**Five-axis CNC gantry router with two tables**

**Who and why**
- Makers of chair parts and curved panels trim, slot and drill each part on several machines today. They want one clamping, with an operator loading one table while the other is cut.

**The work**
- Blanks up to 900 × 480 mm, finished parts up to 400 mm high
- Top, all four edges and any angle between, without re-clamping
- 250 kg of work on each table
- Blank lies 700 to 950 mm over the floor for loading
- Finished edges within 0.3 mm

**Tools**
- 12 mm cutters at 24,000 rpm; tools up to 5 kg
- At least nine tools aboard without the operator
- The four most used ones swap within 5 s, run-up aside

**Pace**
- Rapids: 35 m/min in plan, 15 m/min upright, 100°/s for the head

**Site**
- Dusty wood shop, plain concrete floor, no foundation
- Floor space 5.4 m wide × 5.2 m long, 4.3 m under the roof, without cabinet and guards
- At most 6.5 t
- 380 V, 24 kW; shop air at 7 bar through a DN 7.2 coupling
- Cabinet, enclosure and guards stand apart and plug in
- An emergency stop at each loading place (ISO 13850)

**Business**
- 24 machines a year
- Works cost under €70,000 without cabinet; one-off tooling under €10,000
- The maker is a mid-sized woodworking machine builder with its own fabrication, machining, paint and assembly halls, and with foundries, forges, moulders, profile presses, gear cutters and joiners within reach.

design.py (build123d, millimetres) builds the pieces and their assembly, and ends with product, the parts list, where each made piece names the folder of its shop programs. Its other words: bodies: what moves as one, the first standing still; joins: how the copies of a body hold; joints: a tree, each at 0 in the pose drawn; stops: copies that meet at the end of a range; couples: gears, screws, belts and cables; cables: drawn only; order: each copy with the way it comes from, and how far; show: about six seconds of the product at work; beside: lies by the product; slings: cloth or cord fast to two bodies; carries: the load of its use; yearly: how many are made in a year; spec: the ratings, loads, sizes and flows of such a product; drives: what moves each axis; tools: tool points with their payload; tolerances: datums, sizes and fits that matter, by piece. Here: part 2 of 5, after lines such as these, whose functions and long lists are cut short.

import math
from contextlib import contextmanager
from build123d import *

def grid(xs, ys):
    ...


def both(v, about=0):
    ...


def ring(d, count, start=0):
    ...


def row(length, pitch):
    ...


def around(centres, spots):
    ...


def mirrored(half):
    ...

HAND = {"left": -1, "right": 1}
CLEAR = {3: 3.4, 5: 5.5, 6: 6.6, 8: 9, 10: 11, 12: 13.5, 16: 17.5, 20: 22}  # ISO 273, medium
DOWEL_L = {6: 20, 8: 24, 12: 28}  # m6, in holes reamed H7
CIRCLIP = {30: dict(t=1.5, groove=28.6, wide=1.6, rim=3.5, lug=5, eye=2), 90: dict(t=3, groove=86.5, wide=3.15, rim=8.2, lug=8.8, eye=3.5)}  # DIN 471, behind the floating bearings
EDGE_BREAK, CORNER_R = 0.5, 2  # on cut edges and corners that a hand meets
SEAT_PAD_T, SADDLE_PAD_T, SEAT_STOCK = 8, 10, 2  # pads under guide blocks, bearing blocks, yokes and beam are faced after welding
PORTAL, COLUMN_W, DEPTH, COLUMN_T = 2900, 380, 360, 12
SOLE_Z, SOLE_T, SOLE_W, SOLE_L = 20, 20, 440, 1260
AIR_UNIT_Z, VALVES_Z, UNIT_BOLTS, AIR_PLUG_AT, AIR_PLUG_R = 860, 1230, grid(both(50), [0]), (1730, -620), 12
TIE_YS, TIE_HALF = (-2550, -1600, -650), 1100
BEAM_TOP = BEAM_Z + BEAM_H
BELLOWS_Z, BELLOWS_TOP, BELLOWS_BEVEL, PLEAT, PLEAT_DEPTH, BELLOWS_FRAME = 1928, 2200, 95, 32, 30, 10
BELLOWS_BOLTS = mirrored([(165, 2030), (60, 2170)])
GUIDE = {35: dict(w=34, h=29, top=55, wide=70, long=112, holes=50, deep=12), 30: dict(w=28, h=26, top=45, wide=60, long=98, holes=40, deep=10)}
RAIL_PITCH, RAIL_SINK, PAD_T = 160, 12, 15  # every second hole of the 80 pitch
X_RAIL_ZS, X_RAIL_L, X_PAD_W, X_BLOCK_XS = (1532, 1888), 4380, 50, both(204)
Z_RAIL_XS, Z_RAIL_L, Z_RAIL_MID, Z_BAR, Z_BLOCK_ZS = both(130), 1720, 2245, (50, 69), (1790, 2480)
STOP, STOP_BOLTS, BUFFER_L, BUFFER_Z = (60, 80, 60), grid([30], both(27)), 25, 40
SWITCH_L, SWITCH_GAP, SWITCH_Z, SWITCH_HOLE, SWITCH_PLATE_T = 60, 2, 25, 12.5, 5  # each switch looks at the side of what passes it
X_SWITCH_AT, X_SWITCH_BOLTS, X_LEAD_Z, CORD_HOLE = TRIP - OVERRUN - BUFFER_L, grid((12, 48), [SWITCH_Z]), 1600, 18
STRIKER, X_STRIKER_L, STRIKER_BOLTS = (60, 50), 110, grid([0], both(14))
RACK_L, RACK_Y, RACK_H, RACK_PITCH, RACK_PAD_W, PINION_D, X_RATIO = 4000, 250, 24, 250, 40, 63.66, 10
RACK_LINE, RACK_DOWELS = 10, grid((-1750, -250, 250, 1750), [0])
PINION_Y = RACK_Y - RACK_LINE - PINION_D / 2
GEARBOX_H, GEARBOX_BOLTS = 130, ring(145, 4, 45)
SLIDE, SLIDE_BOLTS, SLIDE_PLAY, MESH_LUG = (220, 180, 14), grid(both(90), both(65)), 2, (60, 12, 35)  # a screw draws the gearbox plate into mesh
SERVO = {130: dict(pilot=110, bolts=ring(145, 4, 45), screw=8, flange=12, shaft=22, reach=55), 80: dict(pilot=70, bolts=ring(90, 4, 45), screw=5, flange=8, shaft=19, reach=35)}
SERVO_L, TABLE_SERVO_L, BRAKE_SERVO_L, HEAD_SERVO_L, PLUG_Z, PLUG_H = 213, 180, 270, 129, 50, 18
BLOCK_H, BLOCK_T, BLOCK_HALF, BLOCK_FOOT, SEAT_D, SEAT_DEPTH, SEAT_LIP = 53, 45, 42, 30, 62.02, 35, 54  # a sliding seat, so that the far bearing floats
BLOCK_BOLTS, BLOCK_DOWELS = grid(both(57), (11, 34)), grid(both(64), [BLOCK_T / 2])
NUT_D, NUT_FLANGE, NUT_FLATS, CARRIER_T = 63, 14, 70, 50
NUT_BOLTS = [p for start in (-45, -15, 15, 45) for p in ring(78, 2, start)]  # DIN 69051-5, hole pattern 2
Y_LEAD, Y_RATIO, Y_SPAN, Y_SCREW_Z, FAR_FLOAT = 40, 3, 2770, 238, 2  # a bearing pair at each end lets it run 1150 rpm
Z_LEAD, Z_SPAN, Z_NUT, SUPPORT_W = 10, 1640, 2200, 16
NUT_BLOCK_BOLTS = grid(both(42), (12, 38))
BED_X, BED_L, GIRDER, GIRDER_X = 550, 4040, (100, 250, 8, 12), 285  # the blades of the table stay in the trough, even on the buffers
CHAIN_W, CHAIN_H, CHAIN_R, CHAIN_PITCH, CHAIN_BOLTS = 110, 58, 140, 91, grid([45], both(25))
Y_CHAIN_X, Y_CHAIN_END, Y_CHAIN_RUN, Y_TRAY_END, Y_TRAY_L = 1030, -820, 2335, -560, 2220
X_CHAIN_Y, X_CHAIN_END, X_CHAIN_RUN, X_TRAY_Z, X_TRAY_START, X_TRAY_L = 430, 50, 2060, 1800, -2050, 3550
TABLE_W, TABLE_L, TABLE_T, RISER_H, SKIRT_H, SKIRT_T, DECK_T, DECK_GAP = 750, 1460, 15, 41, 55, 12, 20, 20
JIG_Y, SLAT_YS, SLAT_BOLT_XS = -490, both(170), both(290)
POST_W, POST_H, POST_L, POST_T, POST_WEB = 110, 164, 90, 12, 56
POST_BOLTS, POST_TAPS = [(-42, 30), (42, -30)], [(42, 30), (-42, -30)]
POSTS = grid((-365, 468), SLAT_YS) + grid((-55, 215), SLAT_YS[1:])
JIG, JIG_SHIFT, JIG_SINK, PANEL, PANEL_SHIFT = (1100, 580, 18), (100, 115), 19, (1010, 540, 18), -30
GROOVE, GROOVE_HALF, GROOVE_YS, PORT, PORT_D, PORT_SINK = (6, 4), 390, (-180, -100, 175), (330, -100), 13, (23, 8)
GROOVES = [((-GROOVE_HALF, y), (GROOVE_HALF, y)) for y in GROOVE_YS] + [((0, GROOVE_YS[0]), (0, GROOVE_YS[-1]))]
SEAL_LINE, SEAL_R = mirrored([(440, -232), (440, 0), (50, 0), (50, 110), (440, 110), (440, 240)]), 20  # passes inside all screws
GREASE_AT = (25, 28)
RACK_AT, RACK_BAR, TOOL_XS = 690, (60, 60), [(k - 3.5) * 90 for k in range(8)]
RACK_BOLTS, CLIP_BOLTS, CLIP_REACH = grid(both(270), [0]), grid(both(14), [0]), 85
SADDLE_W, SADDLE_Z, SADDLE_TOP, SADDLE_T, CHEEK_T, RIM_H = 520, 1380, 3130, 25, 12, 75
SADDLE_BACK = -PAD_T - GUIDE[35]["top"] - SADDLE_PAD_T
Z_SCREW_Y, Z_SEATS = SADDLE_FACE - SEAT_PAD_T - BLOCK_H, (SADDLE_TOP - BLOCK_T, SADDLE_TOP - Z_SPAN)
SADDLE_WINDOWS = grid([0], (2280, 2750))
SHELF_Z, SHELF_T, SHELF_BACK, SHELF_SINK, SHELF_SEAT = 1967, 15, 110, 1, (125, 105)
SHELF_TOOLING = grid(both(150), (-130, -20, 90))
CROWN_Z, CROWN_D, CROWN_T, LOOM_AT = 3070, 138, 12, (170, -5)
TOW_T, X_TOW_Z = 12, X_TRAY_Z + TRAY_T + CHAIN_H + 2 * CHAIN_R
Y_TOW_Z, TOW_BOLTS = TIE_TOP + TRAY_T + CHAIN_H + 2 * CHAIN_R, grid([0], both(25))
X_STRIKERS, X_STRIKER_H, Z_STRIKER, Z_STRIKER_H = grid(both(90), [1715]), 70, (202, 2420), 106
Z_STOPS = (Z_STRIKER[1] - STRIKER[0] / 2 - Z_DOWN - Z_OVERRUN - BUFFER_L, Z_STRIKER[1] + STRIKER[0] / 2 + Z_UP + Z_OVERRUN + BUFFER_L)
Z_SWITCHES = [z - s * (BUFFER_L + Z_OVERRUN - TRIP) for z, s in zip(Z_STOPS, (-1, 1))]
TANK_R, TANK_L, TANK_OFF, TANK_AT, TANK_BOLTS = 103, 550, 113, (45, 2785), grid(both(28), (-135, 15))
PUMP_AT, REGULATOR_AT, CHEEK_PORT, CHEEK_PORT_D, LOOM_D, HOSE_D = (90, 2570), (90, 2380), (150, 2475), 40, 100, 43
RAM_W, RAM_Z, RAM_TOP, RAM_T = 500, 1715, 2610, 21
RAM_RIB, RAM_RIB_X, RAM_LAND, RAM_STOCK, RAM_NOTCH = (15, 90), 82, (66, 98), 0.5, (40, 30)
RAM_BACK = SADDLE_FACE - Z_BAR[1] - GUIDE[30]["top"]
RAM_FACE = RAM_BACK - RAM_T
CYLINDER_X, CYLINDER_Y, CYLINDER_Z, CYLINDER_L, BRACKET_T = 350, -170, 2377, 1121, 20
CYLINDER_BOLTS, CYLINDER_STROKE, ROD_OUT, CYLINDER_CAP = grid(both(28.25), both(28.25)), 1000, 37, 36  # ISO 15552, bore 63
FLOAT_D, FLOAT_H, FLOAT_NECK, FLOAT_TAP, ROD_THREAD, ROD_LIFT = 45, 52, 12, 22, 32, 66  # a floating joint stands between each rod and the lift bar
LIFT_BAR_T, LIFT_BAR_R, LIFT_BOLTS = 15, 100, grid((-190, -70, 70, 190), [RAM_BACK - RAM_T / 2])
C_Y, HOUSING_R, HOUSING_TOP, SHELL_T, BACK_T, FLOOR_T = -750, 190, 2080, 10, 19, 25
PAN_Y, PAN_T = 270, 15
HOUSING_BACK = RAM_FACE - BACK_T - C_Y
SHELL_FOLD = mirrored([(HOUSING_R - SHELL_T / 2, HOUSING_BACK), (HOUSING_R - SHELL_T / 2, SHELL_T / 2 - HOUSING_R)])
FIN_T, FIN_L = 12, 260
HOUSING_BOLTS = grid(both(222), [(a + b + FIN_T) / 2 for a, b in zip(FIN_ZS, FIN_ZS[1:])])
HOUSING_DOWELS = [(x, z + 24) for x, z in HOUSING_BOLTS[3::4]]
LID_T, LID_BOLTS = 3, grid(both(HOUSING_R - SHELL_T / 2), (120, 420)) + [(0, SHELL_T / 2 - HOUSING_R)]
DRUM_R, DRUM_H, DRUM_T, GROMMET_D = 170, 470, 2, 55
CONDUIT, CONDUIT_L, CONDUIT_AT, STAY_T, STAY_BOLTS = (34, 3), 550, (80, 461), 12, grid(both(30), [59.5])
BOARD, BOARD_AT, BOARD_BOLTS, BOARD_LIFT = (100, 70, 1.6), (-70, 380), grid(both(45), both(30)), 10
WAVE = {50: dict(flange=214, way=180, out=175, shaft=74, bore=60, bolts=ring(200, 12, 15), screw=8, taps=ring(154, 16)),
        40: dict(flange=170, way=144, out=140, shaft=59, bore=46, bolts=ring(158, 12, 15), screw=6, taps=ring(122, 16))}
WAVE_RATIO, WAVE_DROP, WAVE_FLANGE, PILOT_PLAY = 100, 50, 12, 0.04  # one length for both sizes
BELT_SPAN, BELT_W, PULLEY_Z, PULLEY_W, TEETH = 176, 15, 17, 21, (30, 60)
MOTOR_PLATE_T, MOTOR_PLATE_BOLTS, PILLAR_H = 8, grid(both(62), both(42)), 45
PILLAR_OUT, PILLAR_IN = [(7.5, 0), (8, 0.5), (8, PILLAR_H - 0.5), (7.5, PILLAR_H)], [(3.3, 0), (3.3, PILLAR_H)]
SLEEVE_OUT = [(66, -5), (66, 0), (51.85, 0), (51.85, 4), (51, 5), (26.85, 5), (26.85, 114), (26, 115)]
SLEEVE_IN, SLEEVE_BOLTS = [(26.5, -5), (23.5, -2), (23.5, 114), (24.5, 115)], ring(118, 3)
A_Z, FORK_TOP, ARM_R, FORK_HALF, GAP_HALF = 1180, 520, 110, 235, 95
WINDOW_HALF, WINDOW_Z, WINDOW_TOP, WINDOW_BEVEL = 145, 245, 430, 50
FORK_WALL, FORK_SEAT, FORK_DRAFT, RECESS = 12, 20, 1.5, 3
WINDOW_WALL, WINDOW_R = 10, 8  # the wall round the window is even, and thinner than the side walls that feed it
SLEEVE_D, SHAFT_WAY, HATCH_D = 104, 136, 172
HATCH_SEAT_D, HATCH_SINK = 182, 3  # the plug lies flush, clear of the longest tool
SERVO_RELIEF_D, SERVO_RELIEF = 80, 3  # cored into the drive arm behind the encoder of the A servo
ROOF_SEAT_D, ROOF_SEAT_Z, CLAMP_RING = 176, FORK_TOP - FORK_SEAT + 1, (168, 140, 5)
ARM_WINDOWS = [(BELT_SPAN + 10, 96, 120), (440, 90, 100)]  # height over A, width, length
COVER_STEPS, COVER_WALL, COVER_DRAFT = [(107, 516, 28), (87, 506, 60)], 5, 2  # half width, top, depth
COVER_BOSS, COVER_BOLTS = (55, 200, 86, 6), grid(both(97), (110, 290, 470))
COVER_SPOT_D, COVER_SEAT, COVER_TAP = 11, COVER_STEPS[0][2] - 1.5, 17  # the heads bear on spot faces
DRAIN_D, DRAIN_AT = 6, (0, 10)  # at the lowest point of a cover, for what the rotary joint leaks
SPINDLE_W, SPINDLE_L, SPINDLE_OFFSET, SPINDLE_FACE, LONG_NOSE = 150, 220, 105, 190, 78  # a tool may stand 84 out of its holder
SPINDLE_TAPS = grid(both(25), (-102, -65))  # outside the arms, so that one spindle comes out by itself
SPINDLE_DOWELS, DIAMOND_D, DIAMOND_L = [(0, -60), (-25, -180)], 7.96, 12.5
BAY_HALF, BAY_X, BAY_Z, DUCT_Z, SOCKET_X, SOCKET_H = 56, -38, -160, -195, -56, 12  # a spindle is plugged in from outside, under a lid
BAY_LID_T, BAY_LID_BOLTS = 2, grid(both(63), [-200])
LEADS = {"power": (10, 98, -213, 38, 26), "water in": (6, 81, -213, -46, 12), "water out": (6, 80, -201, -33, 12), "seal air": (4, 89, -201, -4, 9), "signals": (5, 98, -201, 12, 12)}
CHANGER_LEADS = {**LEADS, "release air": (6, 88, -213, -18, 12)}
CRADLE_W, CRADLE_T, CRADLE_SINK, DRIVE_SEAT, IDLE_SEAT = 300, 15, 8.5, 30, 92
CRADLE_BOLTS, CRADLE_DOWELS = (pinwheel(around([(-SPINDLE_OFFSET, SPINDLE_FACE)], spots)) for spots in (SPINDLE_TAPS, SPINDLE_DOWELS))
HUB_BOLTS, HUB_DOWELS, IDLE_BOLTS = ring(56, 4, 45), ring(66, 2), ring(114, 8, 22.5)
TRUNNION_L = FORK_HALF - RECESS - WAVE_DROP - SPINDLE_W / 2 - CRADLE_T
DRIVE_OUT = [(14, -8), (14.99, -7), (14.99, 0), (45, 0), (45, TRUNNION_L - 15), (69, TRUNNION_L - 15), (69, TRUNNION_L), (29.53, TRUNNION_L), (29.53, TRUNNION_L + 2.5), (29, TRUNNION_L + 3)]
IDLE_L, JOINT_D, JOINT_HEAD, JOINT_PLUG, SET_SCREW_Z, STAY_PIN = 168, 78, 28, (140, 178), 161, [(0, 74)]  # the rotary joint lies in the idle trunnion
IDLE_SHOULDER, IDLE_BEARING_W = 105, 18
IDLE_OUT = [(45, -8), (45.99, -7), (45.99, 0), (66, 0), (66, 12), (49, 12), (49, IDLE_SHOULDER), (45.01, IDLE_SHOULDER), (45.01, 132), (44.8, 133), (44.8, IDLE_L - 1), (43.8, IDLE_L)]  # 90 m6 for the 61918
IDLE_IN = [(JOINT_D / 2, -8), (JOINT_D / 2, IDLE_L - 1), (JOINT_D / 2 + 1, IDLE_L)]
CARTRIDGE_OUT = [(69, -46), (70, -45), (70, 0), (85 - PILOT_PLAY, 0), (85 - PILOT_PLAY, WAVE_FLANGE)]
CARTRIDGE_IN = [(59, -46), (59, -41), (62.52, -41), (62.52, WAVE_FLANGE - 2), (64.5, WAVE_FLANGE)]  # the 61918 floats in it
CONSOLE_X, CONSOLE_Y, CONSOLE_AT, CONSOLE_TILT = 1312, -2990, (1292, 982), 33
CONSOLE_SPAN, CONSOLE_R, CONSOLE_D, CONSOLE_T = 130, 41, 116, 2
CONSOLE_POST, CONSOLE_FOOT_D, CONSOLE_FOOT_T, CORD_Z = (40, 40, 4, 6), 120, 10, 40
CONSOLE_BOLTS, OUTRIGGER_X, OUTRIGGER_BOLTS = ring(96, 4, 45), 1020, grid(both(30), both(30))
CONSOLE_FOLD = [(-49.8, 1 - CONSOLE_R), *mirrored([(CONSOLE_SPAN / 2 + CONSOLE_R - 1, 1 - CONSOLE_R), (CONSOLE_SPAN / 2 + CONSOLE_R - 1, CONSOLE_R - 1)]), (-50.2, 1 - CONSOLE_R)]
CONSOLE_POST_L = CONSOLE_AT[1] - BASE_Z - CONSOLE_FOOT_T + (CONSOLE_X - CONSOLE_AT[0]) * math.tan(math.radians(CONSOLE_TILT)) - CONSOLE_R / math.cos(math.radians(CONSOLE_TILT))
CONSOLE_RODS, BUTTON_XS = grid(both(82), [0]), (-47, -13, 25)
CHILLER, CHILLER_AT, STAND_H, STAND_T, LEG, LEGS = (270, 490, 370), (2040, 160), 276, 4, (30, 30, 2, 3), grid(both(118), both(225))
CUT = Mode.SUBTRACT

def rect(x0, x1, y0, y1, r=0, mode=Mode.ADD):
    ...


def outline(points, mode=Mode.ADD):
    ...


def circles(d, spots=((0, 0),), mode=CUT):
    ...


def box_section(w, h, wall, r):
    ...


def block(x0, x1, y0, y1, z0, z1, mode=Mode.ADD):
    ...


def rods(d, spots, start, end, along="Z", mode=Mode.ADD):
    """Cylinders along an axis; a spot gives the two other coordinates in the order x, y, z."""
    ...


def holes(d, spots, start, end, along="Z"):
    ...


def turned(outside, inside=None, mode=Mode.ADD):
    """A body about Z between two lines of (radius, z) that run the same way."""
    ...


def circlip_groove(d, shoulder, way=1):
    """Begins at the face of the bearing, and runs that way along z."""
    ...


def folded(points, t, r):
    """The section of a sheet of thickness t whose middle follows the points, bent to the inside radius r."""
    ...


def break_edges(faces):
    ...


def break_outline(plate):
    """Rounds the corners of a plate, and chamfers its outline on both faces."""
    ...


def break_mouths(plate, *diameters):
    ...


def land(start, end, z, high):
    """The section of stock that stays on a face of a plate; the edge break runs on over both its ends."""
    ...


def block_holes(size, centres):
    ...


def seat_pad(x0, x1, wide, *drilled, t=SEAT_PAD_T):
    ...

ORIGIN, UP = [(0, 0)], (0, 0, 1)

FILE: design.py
def make_jig_post():
    half, web = POST_W / 2, POST_WEB / 2
    with BuildPart() as p:
        with BuildSketch(Plane.XZ):
            outline(mirrored([(half, 0), (half, POST_T), (web, POST_T), (web, POST_H - POST_T), (half, POST_H - POST_T), (half, POST_H)]))
            rect(*both(web - 6), POST_T, POST_H - POST_T, mode=CUT)
        extrude(amount=POST_L / 2, both=True)
        holes(CLEAR[8], POST_BOLTS, 0, POST_T)
        holes(15, POST_BOLTS, POST_H - POST_T, POST_H)  # lets the key through
        holes(8, POST_TAPS, POST_H - POST_T, POST_H)
    return p.part


def posts(hand):
    return [(hand * x, y) for x, y in POSTS]


def jig_bolts(hand):
    return [(x - hand * JIG_SHIFT[0], y - JIG_SHIFT[1]) for x, y in around(posts(hand), POST_TAPS) if y > SLAT_YS[0]]


def seal_line():
    with BuildSketch(mode=Mode.PRIVATE) as s:
        outline(SEAL_LINE)
        fillet(s.vertices(), SEAL_R)
    return s.sketch.face().outer_wire()


def seal_band():
    return Face(seal_line().offset_2d(GROOVE[0] / 2), [seal_line().offset_2d(-GROOVE[0] / 2)])


def jig_board(hand):
    with BuildPart() as p:
        with BuildSketch():
            Rectangle(*JIG[:2])
        extrude(amount=JIG[2])
        with BuildSketch(Plane.XY.offset(JIG[2])):  # grooves for the vacuum and its seal
            add(seal_band())
            for start, end in GROOVES:
                SlotCenterPoint((Vector(start) + Vector(end)) / 2, end, GROOVE[0])
        extrude(amount=-GROOVE[1], mode=CUT)
        holes(PORT_D, [(hand * PORT[0], PORT[1])], 0, JIG[2])
        holes(PORT_SINK[0], [(hand * PORT[0], PORT[1])], JIG[2] - PORT_SINK[1], JIG[2])
        with Locations(*[(x, y, JIG[2]) for x, y in jig_bolts(hand)]):
            CounterSinkHole(CLEAR[8] / 2, JIG_SINK / 2, counter_sink_angle=90)
    return p.part


def make_left_jig_board():
    return jig_board(HAND["left"])


def make_right_jig_board():
    return jig_board(HAND["right"])


def make_work_panel():
    with BuildPart() as p:
        block(*both(PANEL[0] / 2), *both(PANEL[1] / 2), 0, PANEL[2])
    return p.part


def make_table_tow_arm():
    with BuildPart() as p:
        block(0, Y_CHAIN_X + CHAIN_W / 2 - BED_X - TABLE_W / 2, *both(40), 0, TOW_T)
        holes(CLEAR[5], [(Y_CHAIN_X - BED_X - TABLE_W / 2 + y, x) for x, y in TOW_BOLTS], 0, TOW_T)
        holes(6, [GREASE_AT], 0, TOW_T)
    return p.part


def make_tool_rack_bar():
    with BuildPart() as p:
        block(*both(TABLE_W / 2 - 15), *both(RACK_BAR[0] / 2), 0, RACK_BAR[1])
        break_edges(p.faces().filter_by(Axis.X))
        holes(CLEAR[10], RACK_BOLTS, 0, RACK_BAR[1])
        holes(6, around(grid(TOOL_XS, [0]), CLIP_BOLTS), RACK_BAR[1] - 18, RACK_BAR[1])
    return p.part


# ---------------------------------------------------------------- saddle and ram

SADDLE_BOLTS = block_holes(35, grid(X_BLOCK_XS, X_RAIL_ZS))
RAM_BOLTS = block_holes(30, grid(Z_RAIL_XS, Z_BLOCK_ZS))
RAM_NUT_BOLTS = around([(0, Z_NUT - CARRIER_T)], NUT_BLOCK_BOLTS)
RAM_STRIKER_BOLTS = around([Z_STRIKER], [(y, x) for x, y in STRIKER_BOLTS])
INSIDE = SADDLE_W / 2 - CHEEK_T


def make_saddle_plate():
    with BuildPart() as p:
        with BuildSketch():
            rect(*both(SADDLE_W / 2), SADDLE_Z, SADDLE_TOP)
            with Locations(*SADDLE_WINDOWS):
                RectangleRounded(150, 380, 50, mode=CUT)
            circles(CLEAR[8], SADDLE_BOLTS + around(X_STRIKERS, STRIKER_BOLTS))
            circles(10, around(grid([0], Z_SEATS), BLOCK_BOLTS))
            circles(10, [(Z_STRIKER[0] + y, z + s * x) for z, s in zip(Z_STOPS, (-1, 1)) for x, y in STOP_BOLTS])
        extrude(amount=SADDLE_T)
        break_outline(p)
    return p.part


def make_saddle_pad():
    return seat_pad(*both(INSIDE), GUIDE[35]["wide"], (CLEAR[8], block_holes(35, grid(X_BLOCK_XS, [0]))), t=SADDLE_PAD_T)


def make_bearing_pad():
    middle = [(0, -BLOCK_T / 2)]
    return seat_pad(*both(75), BLOCK_T, (CLEAR[10], around(middle, BLOCK_BOLTS)), (6, around(middle, BLOCK_DOWELS)))


def make_saddle_rim():
    with BuildPart() as p:
        block(*both(CHEEK_T / 2), SADDLE_Z, SADDLE_TOP, 0, RIM_H)
        break_edges(p.faces().filter_by(Axis.Y))
        holes(SWITCH_HOLE, grid(Z_SWITCHES, [SWITCH_Z]), *both(CHEEK_T), "X")
    return p.part


def make_saddle_cheek():
    with BuildPart() as p:
        with BuildSketch():
            outline([(SADDLE_BACK, BELLOWS_Z), (DEPTH, BELLOWS_Z), (DEPTH, BELLOWS_TOP), (SADDLE_BACK + CROWN_D, SADDLE_TOP - 200), (SADDLE_BACK + CROWN_D, SADDLE_TOP), (SADDLE_BACK, SADDLE_TOP)])
            rect(*both(30, RACK_Y), BEAM_TOP, SHELF_Z - 1, 6, CUT)  # passes over the rack
            circles(CLEAR[5], around([(DEPTH / 2, 0)], BELLOWS_BOLTS))
            circles(6, around([PUMP_AT, REGULATOR_AT], UNIT_BOLTS))
            circles(CHEEK_PORT_D, [CHEEK_PORT])
            circles(CLEAR[8], around([TANK_AT], TANK_BOLTS))
        extrude(amount=CHEEK_T)
        break_outline(p)
    return p.part


def make_saddle_shelf():
    with BuildPart() as p:
        with BuildSketch():
            rect(*both(INSIDE), SADDLE_BACK - PINION_Y, SHELF_BACK)
            circles(80)
            circles(10, SLIDE_BOLTS)
            circles(CLEAR[6], SHELF_TOOLING)
        extrude(amount=SHELF_T)
        for side, size in ((0, EDGE_BREAK), (-1, EDGE_BREAK + SHELF_SINK)):  # the free edge; the other three are welded
            chamfer(p.edges().filter_by(Axis.X).group_by(Axis.Y)[-1].sort_by(Axis.Z)[side], size)
        with BuildSketch(Plane.XY.offset(SHELF_T)):  # seat of the gearbox plate
            rect(*both(SHELF_SEAT[0]), -SHELF_SEAT[1], SHELF_BACK + 30, 25)
        extrude(amount=-SHELF_SINK, mode=CUT)
    return p.part


def make_gearbox_plate():
    pilot, (wide, long, t) = SERVO[130]["pilot"] / 2, SLIDE
    with BuildPart() as p:
        with BuildSketch():
            RectangleRounded(wide, long, 10)
            circles(8, GEARBOX_BOLTS)
            with Locations(*SLIDE_BOLTS):
                SlotCenterToCenter(2 * SLIDE_PLAY, CLEAR[10], rotation=90, mode=CUT)
        extrude(amount=t)
        turned([(pilot, 0), (pilot, t - 0.5), (pilot + 0.5, t)], mode=CUT)
        holes(6, [(0, t / 2)], long / 2 - 20, long / 2, "Y")
    return p.part


def make_mesh_lug():
    with BuildPart() as p:
        block(*both(MESH_LUG[0] / 2), 0, MESH_LUG[1], 0, MESH_LUG[2])
        holes(7.5, [(0, SHELF_T - SHELF_SINK + SLIDE[2] / 2)], 0, MESH_LUG[1], "Y")
    return p.part


def make_saddle_crown():
    with BuildPart() as p:
        with BuildSketch():
            rect(*both(INSIDE), SADDLE_BACK, SADDLE_BACK + CROWN_D)
            circles(LOOM_D, [LOOM_AT])
        extrude(amount=CROWN_T)
        break_outline(p)
    return p.part


def make_saddle_tow_arm():
    with BuildPart() as p:
        with BuildSketch():
            outline(mirrored([(INSIDE, DEPTH - 60), (INSIDE, DEPTH), (60, DEPTH), (40, X_CHAIN_Y + CHAIN_W / 2)]))
            circles(CLEAR[5], around([(0, X_CHAIN_Y)], TOW_BOLTS))
        extrude(amount=TOW_T)
        break_outline(p)
    return p.part


def make_cylinder_bracket():
    with BuildPart() as p:
        with BuildSketch():
            root, back = SADDLE_W / 2 - CYLINDER_X, SADDLE_BACK - CYLINDER_Y
            outline([(root, -20), (-45, -45), (45, -45), (45, 45), (root + 20, back), (root, back)])
            circles(46)
            circles(CLEAR[8], CYLINDER_BOLTS)
        extrude(amount=BRACKET_T)
    return p.part


def make_ram_plate():
    with BuildPart() as p:
        with BuildSketch():
            rect(*both(RAM_W / 2), RAM_Z, RAM_TOP)
            circles(CLEAR[8], RAM_BOLTS + RAM_STRIKER_BOLTS)
            circles(CLEAR[10], RAM_NUT_BOLTS)
            circles(12, HOUSING_BOLTS + HOUSING_DOWELS)
            rect(*both(RAM_NOTCH[0]), *both(RAM_NOTCH[1], RAM_TOP), 5, CUT)  # passes the motor lantern
        extrude(amount=RAM_T)
        break_outline(p)
        with BuildSketch(Plane.YZ.offset(-RAM_LAND[1]), Plane.YZ.offset(RAM_LAND[0])):  # unground lands under the ribs
            land(RAM_Z, RAM_TOP, 0, -RAM_STOCK)
        extrude(amount=RAM_LAND[1] - RAM_LAND[0])
        holes(10, [(x, RAM_T / 2) for x, _ in LIFT_BOLTS], RAM_Z, RAM_Z + 28, "Y")
        holes(6, [(CONDUIT_AT[0] + x, RAM_T / 2) for x, _ in STAY_BOLTS], RAM_TOP - 15, RAM_TOP, "Y")
    return p.part


def make_ram_rib():
    with BuildPart() as p:
        block(*both(RAM_RIB[0] / 2), RAM_Z + 10, RAM_TOP - 10, -RAM_RIB[1], 0)
    return p.part


def make_lift_bar():
    ear, front = SADDLE_W / 2 + 15, RAM_FACE - BACK_T
    with BuildPart() as p:
        with BuildSketch() as s:
            outline(mirrored([(ear + 30, front), (CYLINDER_X + 30, RAM_BACK), (CYLINDER_X + 30, CYLINDER_Y + 30), (ear + 30, CYLINDER_Y + 30), (ear - 25, RAM_BACK + 8)]))
            fillet([v for v in s.vertices() if abs(v.X) < ear], LIFT_BAR_R)  # the roots of the ears
            circles(CLEAR[10], LIFT_BOLTS)
            circles(CLEAR[16], grid(both(CYLINDER_X), [CYLINDER_Y]))
        extrude(amount=LIFT_BAR_T)
        break_outline(p)
    return p.part


def make_housing_back():
    with BuildPart() as p:
        with BuildSketch():
            rect(*both(RAM_W / 2), RAM_Z, HOUSING_TOP)
            circles(CLEAR[12], HOUSING_BOLTS)
            circles(12, HOUSING_DOWELS)
            with Locations(*grid(Z_RAIL_XS, Z_BLOCK_ZS[:1])):  # room for the heads of the block screws
                RectangleRounded(60, 60, 10, mode=CUT)
        extrude(amount=BACK_T)
        break_outline(p)
    return p.part


def make_housing_shell():
    with BuildPart() as p:
        extrude(folded(SHELL_FOLD, SHELL_T, HOUSING_R - SHELL_T), HOUSING_TOP - RAM_Z, UP)
        holes(5, LID_BOLTS, HOUSING_TOP - RAM_Z - 14, HOUSING_TOP - RAM_Z)
    return p.part


def reducer_seat(size, wall):
    """What is cut from a wall under z = 0: a recess that centres the flange, and the way for the output."""
    way, flange = WAVE[size]["way"] / 2, WAVE[size]["flange"] / 2
    with BuildPart(mode=Mode.PRIVATE) as p:
        turned([(way, -wall - 1), (way, -RECESS), (flange, -RECESS), (flange, -0.5), (flange + 0.5, 0)])
    return p.part


FLOOR_R = HOUSING_R - SHELL_T - 0.2


def make_housing_floor():
    with BuildPart() as p:
        with BuildSketch():
            Circle(FLOOR_R)
            rect(*both(FLOOR_R), 0, PAN_Y)
            circles(8, WAVE[50]["bolts"])
            circles(6, around([(0, BELT_SPAN)], MOTOR_PLATE_BOLTS))
        extrude(amount=FLOOR_T)
        add(Pos(0, 0, FLOOR_T) * reducer_seat(50, FLOOR_T), mode=CUT)
    return p.part


def make_housing_pan():
    with BuildPart() as p:
        block(*both(HOUSING_R - SHELL_T), PAN_Y, HOUSING_BACK, 0, PAN_T)
        holes(3, around([BOARD_AT], BOARD_BOLTS), PAN_T - 10, PAN_T)
    return p.part


def make_housing_rib():
    with BuildPart() as p:
        with BuildSketch():
            outline([(0, 0), (0, -FIN_L), (6, -FIN_L), (RAM_W / 2 - HOUSING_R, 0)])
        extrude(amount=FIN_T)
    return p.part


def make_housing_lid():
    with BuildPart() as p:
        with BuildSketch():
            Circle(HOUSING_R + 2)
            rect(*both(HOUSING_R + 2), 0, HOUSING_BACK + BACK_T - 12)
            circles(2 * DRUM_R - 30)
            circles(CONDUIT[0] - 2 * CONDUIT[1], [CONDUIT_AT])
            circles(6.5, LID_BOLTS)
        extrude(amount=LID_T)
        break_outline(p)
    return p.part


def make_cable_drum():
    with BuildPart() as p:
        with BuildSketch():
            Circle(DRUM_R)
            Circle(DRUM_R - DRUM_T, mode=CUT)
        extrude(amount=DRUM_H)
        break_edges(p.faces().filter_by(Axis.Z))
    return p.part


def make_drum_cap():
    with BuildPart() as p:
        with BuildSketch():
            Circle(DRUM_R)
            circles(GROMMET_D)
        extrude(amount=DRUM_T)
        break_outline(p)
    return p.part


def make_conduit():
    with BuildPart() as p:
        with BuildSketch():
            Circle(CONDUIT[0] / 2)
            circles(CONDUIT[0] - 2 * CONDUIT[1])
        extrude(amount=CONDUIT_L)
    return p.part


def make_conduit_stay():
    with BuildPart() as p:
        with BuildSketch():
            rect(*both(45), -35, 72, 10)
            circles(CONDUIT[0] + 1)
            circles(CLEAR[6], STAY_BOLTS)
        extrude(amount=STAY_T)
    return p.part


# ---------------------------------------------------------------- head


def make_motor_plate():
    with BuildPart() as p:
        with BuildSketch():
            RectangleRounded(146, 110, 8)
            circles(SERVO[80]["pilot"] + 0.4)
            circles(5, SERVO[80]["bolts"])
            with Locations(*MOTOR_PLATE_BOLTS):  # slots to tension the belt
                SlotOverall(10, 6.6, rotation=90, mode=CUT)
        extrude(amount=MOTOR_PLATE_T)
    return p.part


def make_motor_pillar():
    with BuildPart() as p:
        turned(PILLAR_OUT, PILLAR_IN)
    return p.part


def make_cable_sleeve():
    """Keeps the cables off the fast hollow shaft of the C reducer."""
    with BuildPart() as p:
        turned(SLEEVE_OUT, SLEEVE_IN)
        holes(CLEAR[5], SLEEVE_BOLTS, SLEEVE_OUT[0][1], 0)
    return p.part


def fork_window(grow=0):
    """The opening between the arms, seen along x."""
    gap, half, low, top = GAP_HALF + grow, WINDOW_HALF + grow, WINDOW_Z - 0.6 * grow, WINDOW_TOP + grow
    bevel = WINDOW_BEVEL + 0.6 * grow
    with BuildSketch(Plane.YZ, mode=Mode.PRIVATE) as s:
        outline(mirrored([(gap, -2 * ARM_R), (gap, low - 5), (half, low + 20), (half, top - bevel), (half - bevel, top)]))
        fillet([v for v in s.vertices() if v.Y > low], WINDOW_R + grow)
        fillet([v for v in s.vertices() if 0 < v.Y < low], WINDOW_R)
    return s.sketch


def fork_blank(r=ARM_R, half=FORK_HALF, top=FORK_TOP):
    with BuildPart(mode=Mode.PRIVATE) as p:
        with BuildSketch(Plane.XZ):
            Circle(r)
            rect(-r, r, 0, top)
        extrude(amount=half, both=True)
    return p.part


def fork_room(reach=FORK_HALF):
    """The cored inside of the fork, with its openings."""
    with BuildPart(mode=Mode.PRIVATE) as p:
        add(fork_blank(ARM_R - FORK_WALL, FORK_HALF - FORK_SEAT, FORK_TOP - FORK_SEAT))
        extrude(fork_window(WINDOW_WALL), ARM_R, both=True, mode=CUT)
        fillet(p.edges(), 5)
        rods(SHAFT_WAY, ORIGIN, -reach, reach, "Y")
        rods(HATCH_D, ORIGIN, WINDOW_TOP, WINDOW_TOP + 2 * FORK_WALL)
        rods(HATCH_SEAT_D, ORIGIN, WINDOW_TOP - 40, WINDOW_TOP + HATCH_SINK)
        with BuildSketch(Plane.XZ.offset(-GAP_HALF - WINDOW_WALL)):
            circles(SERVO_RELIEF_D + 2 * SERVO_RELIEF, [(0, BELT_SPAN)], Mode.ADD)
        extrude(amount=SERVO_RELIEF, taper=45)
        for s in (-1, 1):
            with BuildSketch(Plane.XZ.offset(s * reach)):
                for z, wide, long in ARM_WINDOWS:
                    rect(*both(wide / 2), *both(long / 2, z), 10)
            extrude(amount=s * (FORK_HALF - FORK_SEAT - 8 - reach))
    return p.part


def make_fork():
    out = WAVE[50]["out"] / 2
    with BuildPart() as p:
        add(fork_blank())
        break_edges(p.faces().filter_by(Plane.XZ) + p.faces().filter_by(Plane.XY))
        for s in (-1, 1):
            extrude(fork_window(), s * (ARM_R + 1), taper=-FORK_DRAFT, mode=CUT)
        add(fork_room(), mode=CUT)
        for s in (-1, 1):
            add(Plane((0, s * FORK_HALF, 0), z_dir=(0, s, 0)) * reducer_seat(40, FORK_SEAT), mode=CUT)
            holes(6, WAVE[40]["bolts"] + around([(0, BELT_SPAN)], MOTOR_PLATE_BOLTS), s * (FORK_HALF - FORK_SEAT - 1), s * FORK_HALF, "Y")
            holes(5, COVER_BOLTS, s * (FORK_HALF - COVER_TAP), s * FORK_HALF, "Y")
        turned([(SLEEVE_D / 2, FORK_TOP - FORK_SEAT - 1), (SLEEVE_D / 2, FORK_TOP - RECESS), (out, FORK_TOP - RECESS), (out, FORK_TOP - 0.5), (out + 0.5, FORK_TOP)], mode=CUT)
        holes(ROOF_SEAT_D, ORIGIN, FORK_TOP - FORK_SEAT - 1, ROOF_SEAT_Z)  # back-faced for the clamp ring
        holes(CLEAR[8], WAVE[50]["taps"], FORK_TOP - FORK_SEAT - 1, FORK_TOP)
        holes(5, SLEEVE_BOLTS, FORK_TOP - FORK_SEAT - 1, FORK_TOP)
    return p.part


def make_clamp_ring():
    """Spreads the load of the sixteen screws that carry the head."""
    with BuildPart() as p:
        with BuildSketch():
            Circle(CLAMP_RING[0] / 2)
            circles(CLAMP_RING[1])
            circles(CLEAR[8], WAVE[50]["taps"])
        extrude(amount=CLAMP_RING[2])
    return p.part


def cover_body(inset=0, below=0):
    """The two steps of an arm cover, made smaller by inset and carried on below its rim."""
    grow, (at, long, wide, high) = below * math.tan(math.radians(COVER_DRAFT)) - inset, COVER_BOSS
    with BuildPart(mode=Mode.PRIVATE) as p:
        for (half, top, deep), edge in zip(COVER_STEPS, (6, 14)):
            with BuildSketch(Plane.XY.offset(-below)) as s:
                Circle(half + grow)
                rect(*both(half + grow), 0, top + grow)
                fillet(s.vertices().group_by(Axis.Y)[-1], 24 + grow)
            extrude(amount=deep + below - inset, taper=COVER_DRAFT)
            fillet(p.edges().group_by(Axis.Z)[-1], edge - inset)
        fillet(p.faces().filter_by(Plane.XY).sort_by(Axis.Z)[1].inner_wires()[0].edges(), 2 + inset)
        with BuildSketch(Plane((0, at, deep - inset))):  # raised frame of the name plate
            SlotOverall(long - 0.8 * inset, wide - 0.8 * inset, rotation=90)
        extrude(amount=high, taper=45)
        with BuildSketch(Plane((0, at, deep - inset + high))):
            RectangleRounded(wide - 38 + 0.8 * inset, long - 64 + 0.8 * inset, 10 + 0.4 * inset)
        extrude(amount=2 - high, taper=45, mode=CUT)
    return p.part


def cover_casting(below=0):
    ledge = COVER_STEPS[0][2]
    with BuildPart(mode=Mode.PRIVATE) as p:
        add(cover_body(0, below))
        add(cover_body(COVER_WALL, below), mode=CUT)
        slim = below * math.tan(math.radians(COVER_DRAFT))
        with BuildSketch(Plane.XY.offset(-below)):  # screw bosses
            with Locations(*COVER_BOLTS):
                RectangleRounded(14 - 2 * slim, 12 - 2 * slim, 2 - slim)
        extrude(amount=ledge - 2 + below, taper=-COVER_DRAFT)
    return p.part


def make_arm_cover():
    with BuildPart() as p:
        add(cover_casting())
        holes(CLEAR[5], COVER_BOLTS, 0, COVER_STEPS[0][2])
        holes(COVER_SPOT_D, COVER_BOLTS, COVER_SEAT, COVER_STEPS[1][2])
        holes(DRAIN_D, [DRAIN_AT], 0, -ARM_R, "Y")
    return p.part


def cradle(bore, hand, *drilled):
    with BuildPart() as p:
        with BuildSketch():
            RectangleRounded(CRADLE_W, CRADLE_W, 50)
            for d, spots in (*drilled, (8, [(hand * x, y) for x, y in CRADLE_DOWELS])):
                circles(d, spots)
        extrude(amount=CRADLE_T)
        turned([(bore / 2, 0), (bore / 2, CRADLE_T - 0.5), (bore / 2 + 0.5, CRADLE_T)], mode=CUT)
        with Locations(*[(hand * x, y, CRADLE_T) for x, y in CRADLE_BOLTS]):
            CounterBoreHole(CLEAR[8] / 2, 7.5, CRADLE_SINK)
    return p.part


def make_drive_cradle_plate():
    return cradle(DRIVE_SEAT, -1, (CLEAR[10], HUB_BOLTS), (12, HUB_DOWELS))


def make_idle_cradle_plate():
    return cradle(IDLE_SEAT, 1, (8, IDLE_BOLTS))


def make_spindle_lid():
    with BuildPart() as p:
        with BuildSketch():
            rect(*both(SPINDLE_W / 2 - 5), 1 - SPINDLE_L, BAY_Z + 8, 3)
            circles(CLEAR[5], BAY_LID_BOLTS)
        extrude(amount=BAY_LID_T)
    return p.part


def make_drive_trunnion():
    with BuildPart() as p:
        turned(DRIVE_OUT)
        holes(10, HUB_BOLTS, 0, 28)
        holes(12, HUB_DOWELS, 0, 17)
        holes(CLEAR[6], WAVE[40]["taps"], TRUNNION_L - 15, TRUNNION_L)
    return p.part


def make_idle_trunnion():
    with BuildPart() as p:
        turned(IDLE_OUT, IDLE_IN)
        circlip_groove(90, IDLE_SHOULDER + IDLE_BEARING_W)
        holes(CLEAR[8], IDLE_BOLTS, 0, 12)
        for along in "XY":
            holes(6, [(0, SET_SCREW_Z)], 0, -JOINT_D, along)
    return p.part


def make_bearing_cartridge():
    with BuildPart() as p:
        turned(CARTRIDGE_OUT, CARTRIDGE_IN)
        holes(CLEAR[6], WAVE[40]["bolts"], 0, WAVE_FLANGE)
        holes(6, STAY_PIN, 0, WAVE_FLANGE)
    return p.part


def make_sensor_board():
    with BuildPart() as p:
        with BuildSketch():
            Rectangle(*BOARD[:2])
            circles(3.2, BOARD_BOLTS)
        extrude(amount=BOARD[2])
    return p.part


# ---------------------------------------------------------------- console and chiller stand


def make_console_outrigger():
    reach = Vector(CONSOLE_X - OUTRIGGER_X, CONSOLE_Y - TIE_YS[0])
    with BuildPart() as p:
        with BuildSketch():
            SlotCenterPoint(reach / 2, reach, CONSOLE_FOOT_D)
            circles(CLEAR[10], OUTRIGGER_BOLTS)
            circles(8, around([(reach.X, reach.Y)], CONSOLE_BOLTS))
        extrude(amount=SOLE_T)
        break_outline(p)
        break_mouths(p, 8)
    return p.part


def make_console_foot():
    with BuildPart() as p:
        with BuildSketch():
            Circle(CONSOLE_FOOT_D / 2)
            circles(CLEAR[8], CONSOLE_BOLTS)
        extrude(amount=CONSOLE_FOOT_T)
    return p.part


def make_console_post():
    with BuildPart() as p:
        with BuildSketch():
            box_section(*CONSOLE_POST)
        extrude(amount=CONSOLE_POST_L + CONSOLE_POST[0])
        split(bisect_by=Plane(Pos(0, 0, CONSOLE_POST_L) * Rot(0, -CONSOLE_TILT, 0)), keep=Keep.BOTTOM)
        holes(CORD_HOLE, [(0, CORD_Z)], 0, -CONSOLE_POST[0], "X")
    return p.part


def make_console_shell():
    with BuildPart() as p:
        extrude(folded(CONSOLE_FOLD, CONSOLE_T, CONSOLE_R - CONSOLE_T), CONSOLE_D, UP)
        holes(22.3, grid(BUTTON_XS, [CONSOLE_D / 2]), 0, CONSOLE_R, "Y")  # IEC 60947-5-1, 22 mm
        holes(24, [(-3, CONSOLE_D / 2)], -CONSOLE_R, 0, "Y")
    return p.part


def make_console_lid():
    with BuildPart() as p:
        with BuildSketch():
            SlotCenterToCenter(CONSOLE_SPAN, 2 * CONSOLE_R)
            circles(CLEAR[5], CONSOLE_RODS)
        extrude(amount=CONSOLE_T)
    return p.part


def make_stand_leg():
    with BuildPart() as p:
        with BuildSketch():
            box_section(*LEG)
        extrude(amount=STAND_H)
    return p.part


def make_stand_top():
    with BuildPart() as p:
        with BuildSketch():
            RectangleRounded(CHILLER[0] + 10, CHILLER[1] + 10, 6)
            RectangleRounded(CHILLER[0] - 110, CHILLER[1] - 130, 20, mode=CUT)
        extrude(amount=STAND_T)
        chamfer(p.faces().filter_by(Plane.XY).edges(), EDGE_BREAK)
    return p.part


# ---------------------------------------------------------------- bought parts


def make_screw(d, length):
    """ISO 4762."""
    head, key = {3: (5.5, 2.5), 5: (8.5, 4), 6: (10, 5), 8: (13, 6), 10: (16, 8), 12: (18, 10), 16: (24, 14), 20: (30, 17)}[d]
    with BuildPart() as p:
        turned([(d / 2, -length), (d / 2, 0), (head / 2, 0), (head / 2, d)])
        with BuildSketch(Plane.XY.offset(d)):
            RegularPolygon(key / 2, 6, major_radius=False)
        extrude(amount=-0.55 * d, mode=CUT)
    return p.part

def make_button_screw():
    """ISO 7380 M5 x 12."""
    with BuildPart() as p:
        turned([(2.5, -12), (2.5, 0), (4.75, 0), (4.3, 1.1), (1.9, 2.75)])
        with BuildSketch(Plane.XY.offset(2.75)):
            RegularPolygon(1.5, 6, major_radius=False)
        extrude(amount=-2, mode=CUT)
    return p.part


def make_jig_screw():
    """ISO 10642 M8 x 30."""
    with BuildPart() as p:
        turned([(4, -30), (4, -4.96), (8.96, 0)])
        with BuildSketch():
            RegularPolygon(2.5, 6, major_radius=False)
        extrude(amount=-3, mode=CUT)
    return p.part


def make_set_screw():
    """ISO 4026 M6 x 6."""
    with BuildPart() as p:
        turned([(2.4, -6), (3, -5.4), (3, 0)])
        with BuildSketch():
            RegularPolygon(1.5, 6, major_radius=False)
        extrude(amount=-2.3, mode=CUT)
    return p.part


def make_dowel(d, puller=0):
    r, length = d / 2 + 0.005, DOWEL_L[d]
    with BuildPart() as p:
        turned([(0.4 * d, 0), (r, d / 10), (r, length - d / 10), (0.4 * d, length)])
        if puller:
            holes(puller, ORIGIN, length - 10, length)
    return p.part


def make_diamond_pin():
    """Its lower half is relieved along x, toward the round dowel of its pair, and takes up 0.14 of their distance."""
    with BuildPart() as p:
        add(make_dowel(8, 5))
        split(bisect_by=Plane.XY.offset(DIAMOND_L))
        with BuildSketch():
            outline([(3, 0), (0, 4.7), (-3, 0), (0, -4.7)])
            Circle(DIAMOND_D / 2, mode=Mode.INTERSECT)
        extrude(amount=DIAMOND_L)
    return p.part


def make_grease_nipple():
    """DIN 71412 A, M6."""
    with BuildPart() as p:
        with BuildSketch():
            RegularPolygon(3.5, 6, major_radius=False)
        extrude(amount=3)
        turned([(3, -5.5), (3, 3), (2.2, 6), (3.2, 8), (2, 10.5)])
    return p.part


def make_nut(d, across, high):
    with BuildPart() as p:
        with BuildSketch():
            RegularPolygon(across / 2, 6, major_radius=False)
            circles(d)
        extrude(amount=high)
    return p.part


def make_slot_nut():
    with BuildPart() as p:
        block(*both(11), *both(8), -8, 0)
        holes(8, ORIGIN, -8, 0)
    return p.part


def make_levelling_foot():
    with BuildPart() as p:
        turned([(45, 0), (45, 8), (18, 16), (10, 16), (10, 85)])
        block(*both(6), *both(6), 85, 100)
    return p.part


def rail_section(size, play=0):
    half, h = GUIDE[size]["w"] / 2 + play, GUIDE[size]["h"]
    return mirrored([(half, 0), (half, h - 18), (half - 4, h - 14), (half - 4, h - 11), (half, h - 7), (half, h - 2), (half - 2, h + play)])


def make_rail(size, length):
    h = GUIDE[size]["h"]
    with BuildPart() as p:
        with BuildSketch(Plane.YZ):
            outline(rail_section(size))
        extrude(amount=length / 2, both=True)
        holes(CLEAR[8], row(length, RAIL_PITCH), 0, h)
        holes(14, row(length, RAIL_PITCH), h - RAIL_SINK, h)
    return p.part


def make_guide_block(size):
    g = GUIDE[size]
    with BuildPart() as p:
        block(*both(g["long"] / 2 - 15), *both(g["wide"] / 2), 7, g["top"])
        block(*both(g["long"] / 2), *both(g["wide"] / 2 - 1), 7, g["top"] - 2)  # end caps and wipers
        with BuildSketch(Plane.YZ):
            outline(rail_section(size, 0.04))
        extrude(amount=g["long"], both=True, mode=CUT)
        holes(8, block_holes(size, ORIGIN), g["top"] - g["deep"], g["top"])
    return p.part


def make_rack():
    """Drawn to its pitch line."""
    with BuildPart() as p:
        block(*both(RACK_L / 2), -RACK_LINE, 12, 0, RACK_H)
        holes(6, RACK_DOWELS, 0, RACK_H)
        holes(7, row(RACK_L, RACK_PITCH), 0, RACK_H)
        holes(11, row(RACK_L, RACK_PITCH), RACK_H - 7, RACK_H)
    return p.part


def make_pinion():
    with BuildPart() as p:
        turned([(PINION_D / 2, -58), (PINION_D / 2, -33), (24, -33), (24, -15)], [(12.5, -58), (12.5, -15)])
    return p.part


def make_gearbox_case():
    with BuildPart() as p:
        turned([(54.99, -5), (54.99, 0), (82, 0), (82, 15), (58, 15), (58, GEARBOX_H)])
        with BuildSketch(Plane.XY.offset(GEARBOX_H - 15).rotated((0, 0, 45))):
            RectangleRounded(130, 130, 10)
        extrude(amount=15)
        turned([(12.55, -5), (12.55, 10), (45, 10), (45, GEARBOX_H - 30), (20.05, GEARBOX_H - 30), (20.05, GEARBOX_H - 8), (55, GEARBOX_H - 8), (55, GEARBOX_H)], mode=CUT)
        holes(CLEAR[8], GEARBOX_BOLTS, 0, 15)
        holes(8, ring(145, 4), GEARBOX_H - 15, GEARBOX_H)
    return p.part


def make_gearbox_output():
    with BuildPart() as p:
        turned([(12.5, -58), (12.5, 10.1), (44, 10.1), (44, 66)])
    return p.part


def make_gearbox_input():
    with BuildPart() as p:
        turned([(24, 66.1), (24, GEARBOX_H - 30.1), (20, GEARBOX_H - 30.1), (20, GEARBOX_H - 10)])
        holes(SERVO[130]["shaft"], ORIGIN, GEARBOX_H - 57, GEARBOX_H)
    return p.part


def armature(size, length, gap=0):
    s = SERVO[size]
    r, core = s["shaft"] / 2 + gap / 10, 0.3 * size + gap
    return [(r, -s["reach"]), (r, 20 - gap / 5), (core, 20 - gap / 5), (core, 0.65 * length + gap / 5), (r, 0.65 * length + gap / 5), (r, length - 10 + gap)]


def make_servo(size, length):
    s, half = SERVO[size], size / 2
    with BuildPart() as p:
        with BuildSketch():
            RectangleRounded(size, size, 6)
            circles(CLEAR[s["screw"]], s["bolts"])
        extrude(amount=s["flange"])
        with BuildSketch() as case:
            Rectangle(size, size)
            chamfer(case.vertices(), 0.32 * size)
        extrude(amount=0.82 * length)
        rods(0.8 * size, ORIGIN, 0, length)  # encoder cap
        rods(s["pilot"] - 0.02, ORIGIN, -3, 0)
        rods(26, [(0, PLUG_Z)], 0, half + PLUG_H, "Y")  # keyed M23 socket
        turned(armature(size, length, 0.5), mode=CUT)
    return p.part


def make_servo_rotor(size, length):
    with BuildPart() as p:
        turned(armature(size, length))
    return p.part


def make_ball_screw(span, far_pair=False):
    end, shoulder = (z - span for z in ((-18, SEAT_DEPTH - FAR_FLOAT) if far_pair else (8, 30)))
    with BuildPart() as p:
        turned([(14, end), (15, end + 1), (15, shoulder), (20, shoulder), (20, -SEAT_DEPTH), (15, -SEAT_DEPTH), (15, 14), (12.5, 14), (12.5, 45)])
        if not far_pair:
            circlip_groove(30, shoulder - SUPPORT_W, -1)
    return p.part


def make_ball_nut():
    with BuildPart() as p:
        with BuildSketch():
            Circle(46.5)
            Rectangle(93, NUT_FLATS, mode=Mode.INTERSECT)
            circles(CLEAR[8], NUT_BOLTS)
        extrude(amount=NUT_FLANGE)
        rods(NUT_D - 0.03, ORIGIN, -79, 0)
        holes(40.1, ORIGIN, -79, NUT_FLANGE)
    return p.part


def make_race(bore, d, wide, outer):
    """One ring of a ball bearing; the balls are drawn as a ridge on the inner one."""
    r, mid = (bore + d) / 4 + (0.03 if outer else 0), wide / 2
    track = [(r, 0), (r, mid - 3), (r + 3, mid), (r, mid + 3), (r, wide)]
    with BuildPart() as p:
        turned([(d / 2, 0), (d / 2, wide)], track) if outer else turned(track, [(bore / 2, 0), (bore / 2, wide)])
    return p.part


def make_circlip(d):
    """DIN 471, as it sits in its groove."""
    c = CIRCLIP[d]
    r, lug = c["groove"] / 2, c["lug"]
    with BuildPart() as p:
        with BuildSketch():
            circles(2 * r + 1.5 * c["rim"], [(0, -c["rim"] / 4)], Mode.ADD)
            rect(*both(lug + 2), 0, r + lug, 2)
            circles(2 * r)
            rect(*both(2), 0, r + lug, mode=CUT)
            circles(c["eye"], grid(both(lug / 2 + 2), [r + lug / 2]))
        extrude(amount=c["t"])
    return p.part


def make_lock_nut():
    with BuildPart() as p:
        turned([(19, 0), (22.5, 2), (22.5, 14)], [(15, 0), (15, 14)])
        with PolarLocations(22.5, 4):
            Box(4, 5, 30, mode=CUT)
    return p.part


def make_coupling(d, bore):
    r = d / 2
    with BuildPart() as p:
        turned([(r, 20), (r, 46), (r - 6, 46), (r - 6, 59), (r, 59), (r, 85)], [(12.5, 20), (12.5, 52), (bore / 2, 52), (bore / 2, 85)])
    return p.part


def make_buffer():
    with BuildPart() as p:
        turned([(4, -14), (4, 0), (20, 0), (20, BUFFER_L - 4), (16, BUFFER_L)])
    return p.part


def make_limit_switch():
    with BuildPart() as p:
        rods(12, ORIGIN, -SWITCH_L, 0)
    return p.part


def make_air_receiver():
    """Upright along y, on two feet; both ports are under it."""
    half = TANK_L / 2
    with BuildPart() as p:
        rods(2 * TANK_R, [(0, TANK_OFF)], -half, half, "Y")
        fillet(p.edges().filter_by(GeomType.CIRCLE), 60)
        for _, y in TANK_BOLTS[:2]:
            block(*both(40), *both(15, y), 0, 19)
        with BuildPart(mode=CUT) as room:
            rods(2 * TANK_R - 5, [(0, TANK_OFF)], 2.5 - half, half - 2.5, "Y")
            fillet(room.edges().filter_by(GeomType.CIRCLE), 57.5)
        block(*both(15), -half - 50, -half, *both(30, TANK_OFF))
        rods(22, [(-170, TANK_OFF)], TANK_R - 2, TANK_R + 45, "X")  # relief valve
        holes(8, TANK_BOLTS, 0, 12)
    return p.part


def make_cylinder_barrel():
    with BuildPart() as p:
        with BuildSketch():
            RectangleRounded(70, 70, 14)
        extrude(amount=CYLINDER_L)
        with BuildSketch(Plane.XY, Plane.XY.offset(CYLINDER_L - CYLINDER_CAP)):
            RectangleRounded(78, 78, 6)
        extrude(amount=CYLINDER_CAP)
        rods(45, ORIGIN, -26, 0)
        turned([(10.05, -26), (10.05, CYLINDER_CAP), (31.5, CYLINDER_CAP), (31.5, CYLINDER_L - CYLINDER_CAP)], mode=CUT)
        holes(8, CYLINDER_BOLTS, 0, 18)
    return p.part


def make_cylinder_rod():
    piston = ROD_OUT + CYLINDER_STROKE + CYLINDER_CAP
    with BuildPart() as p:
        turned([(8, -ROD_THREAD), (8, 0), (10, 0), (10, piston), (31.45, piston), (31.45, piston + 49)])
    return p.part


def make_floating_joint():
    """Keeps side load off a piston rod: M16 x 1.5 at both ends."""
    with BuildPart() as p:
        with BuildSketch():
            RegularPolygon(12, 6, major_radius=False)
        extrude(amount=FLOAT_H)
        rods(FLOAT_D, ORIGIN, FLOAT_NECK, FLOAT_H - FLOAT_NECK)
        chamfer(p.edges().filter_by(GeomType.CIRCLE), 2)
        rods(16, ORIGIN, -ROD_THREAD, 0)
        holes(16, ORIGIN, FLOAT_H - FLOAT_TAP, FLOAT_H)
    return p.part


def make_wave_case(size):
    w = WAVE[size]
    out, shaft = w["out"] / 2 + 0.02, w["shaft"] / 2 + 0.05
    with BuildPart() as p:
        turned(grid([w["flange"] / 2 - PILOT_PLAY], (0, WAVE_FLANGE)), [(out - 6, 0), (out - 6, 1), (out - 3, 3.5), (out - 6, 6), (out - 6, 7), (shaft, 7), (shaft, WAVE_FLANGE)])
        holes(CLEAR[w["screw"]], w["bolts"], 0, WAVE_FLANGE)
    return p.part


def make_wave_output(size):
    w = WAVE[size]
    out, shaft = w["out"] / 2 - PILOT_PLAY, w["shaft"] / 2 + 0.05
    with BuildPart() as p:
        turned([(out, -WAVE_DROP), (out, -0.5), (out - 6, -0.5), (out - 6, 1), (out - 3, 3.5), (out - 6, 6)], [(shaft, -WAVE_DROP), (shaft, -20), (out - 14, -20), (out - 14, 6)])
        holes(w["screw"], w["taps"], -WAVE_DROP, 22 - WAVE_DROP)
    return p.part


def make_wave_generator(size):
    w = WAVE[size]
    cam, shaft, end = w["out"] / 2 - 14.5, w["shaft"] / 2, RECESS + PULLEY_Z + PULLEY_W + 2
    with BuildPart() as p:
        turned([(shaft, -46), (shaft, -19.9), (cam, -19.9), (cam, 6.9), (shaft, 6.9), (shaft, end)], [(w["bore"] / 2, -46), (w["bore"] / 2, end)])
    return p.part


def pulley_r(teeth):
    return teeth * 5 / math.pi / 2 - 0.57  # HTD 5M


def make_pulley(teeth, bore):
    r = pulley_r(teeth)
    with BuildPart() as p:
        turned([(r + 3, 0), (r + 3, 2), (r, 2), (r, PULLEY_W - 2), (r + 3, PULLEY_W - 2), (r + 3, PULLEY_W)], [(bore / 2, 0), (bore / 2, PULLEY_W)])
        holes(3.1, ring(2 * r - 1, teeth), 2, PULLEY_W - 2)
    return p.part


def make_belt():
    """Drawn without its teeth."""
    small, large = map(pulley_r, TEETH)
    lean = math.asin((large - small) / BELT_SPAN)
    with BuildPart() as p:
        for grow, mode in ((1.8, Mode.ADD), (0.02, CUT)):
            with BuildSketch():
                wheels = [(large + grow, 0), (small + grow, BELT_SPAN)]
                outline(mirrored([(r * math.cos(lean), y + r * math.sin(lean)) for r, y in wheels]))
                for r, y in wheels:
                    circles(2 * r, [(0, y)], Mode.ADD)
            extrude(amount=BELT_W, mode=mode)
    return p.part


def joint_core(gap=0):
    r = 15 + gap / 10
    return [(r, 5 - gap), (r, 150 - gap / 5), (20 + gap, 150 - gap / 5), (20 + gap, 160 + gap / 5), (r, 160 + gap / 5), (r, IDLE_L + 3)]


def make_rotary_joint_rotor():
    r = JOINT_D / 2 - 0.03
    with BuildPart() as p:
        turned([(r - 1, -8), (r, -7), (r, IDLE_L), (r + 4, IDLE_L), (r + 4, IDLE_L + 2)])
        turned(joint_core(0.5), mode=CUT)
    return p.part


def make_rotary_joint_stator():
    (plug_y, plug_z), (_, pin_y), low, top = JOINT_PLUG, STAY_PIN[0], IDLE_L + 3, IDLE_L + JOINT_HEAD
    with BuildPart() as p:
        turned(joint_core() + [(35, low), (35, top)])
        block(*both(20), 0, plug_y - 40, low, top)
        rods(40, [(0, plug_z)], plug_y - 45, plug_y, "Y")  # keyed plug of the loom
        block(*both(10), *both(10, pin_y), IDLE_L - 13, low)  # torque arm
        block(*both(3.2), pin_y - 5, pin_y + 10, IDLE_L - 13, IDLE_L - 3, CUT)
    return p.part


def spindle_core(end, gap=0):
    r = 20 + gap / 10
    return [(r, -185 - gap), (r, -160 - gap / 5), (36 + gap, -160 - gap / 5), (36 + gap, -40 + gap / 5), (r, -40 + gap / 5), (r, end)]


def make_spindle_case(changer):
    half = SPINDLE_W / 2
    with BuildPart() as p:
        with BuildSketch() as s:
            Rectangle(SPINDLE_W, SPINDLE_W)
            chamfer(s.vertices(), 5)
        extrude(amount=1 - SPINDLE_L)
        turned([(66.5, 0), (66.5, 13), (55, 13), (55, LONG_NOSE - 4)] if changer else [(52, 0), (52, 8), (36, 10), (36, 22)])
        holes(10, grid(both(58), both(58)), -4, 0)  # sunk screws of the end shield
        block(-half, half, *both(BAY_HALF), -SPINDLE_L, DUCT_Z, CUT)  # duct from the middle of the revolver
        block(-half, BAY_X, *both(BAY_HALF), -SPINDLE_L, BAY_Z, CUT)
        for *_, y, d in (CHANGER_LEADS if changer else LEADS).values():  # keyed IP67 sockets M23 and M12, and push-in fittings
            rods(d, [(SOCKET_X, y)], BAY_Z - SOCKET_H, BAY_Z)
        holes(5, BAY_LID_BOLTS, -half, 14 - half, "X")
        turned(spindle_core(LONG_NOSE, 0.5), mode=CUT)
        for s in (-1, 1):
            holes(8, SPINDLE_TAPS, s * (half - 16), s * half, "Y")
            holes(8, SPINDLE_DOWELS, s * (half - 13), s * half, "Y")
    return p.part
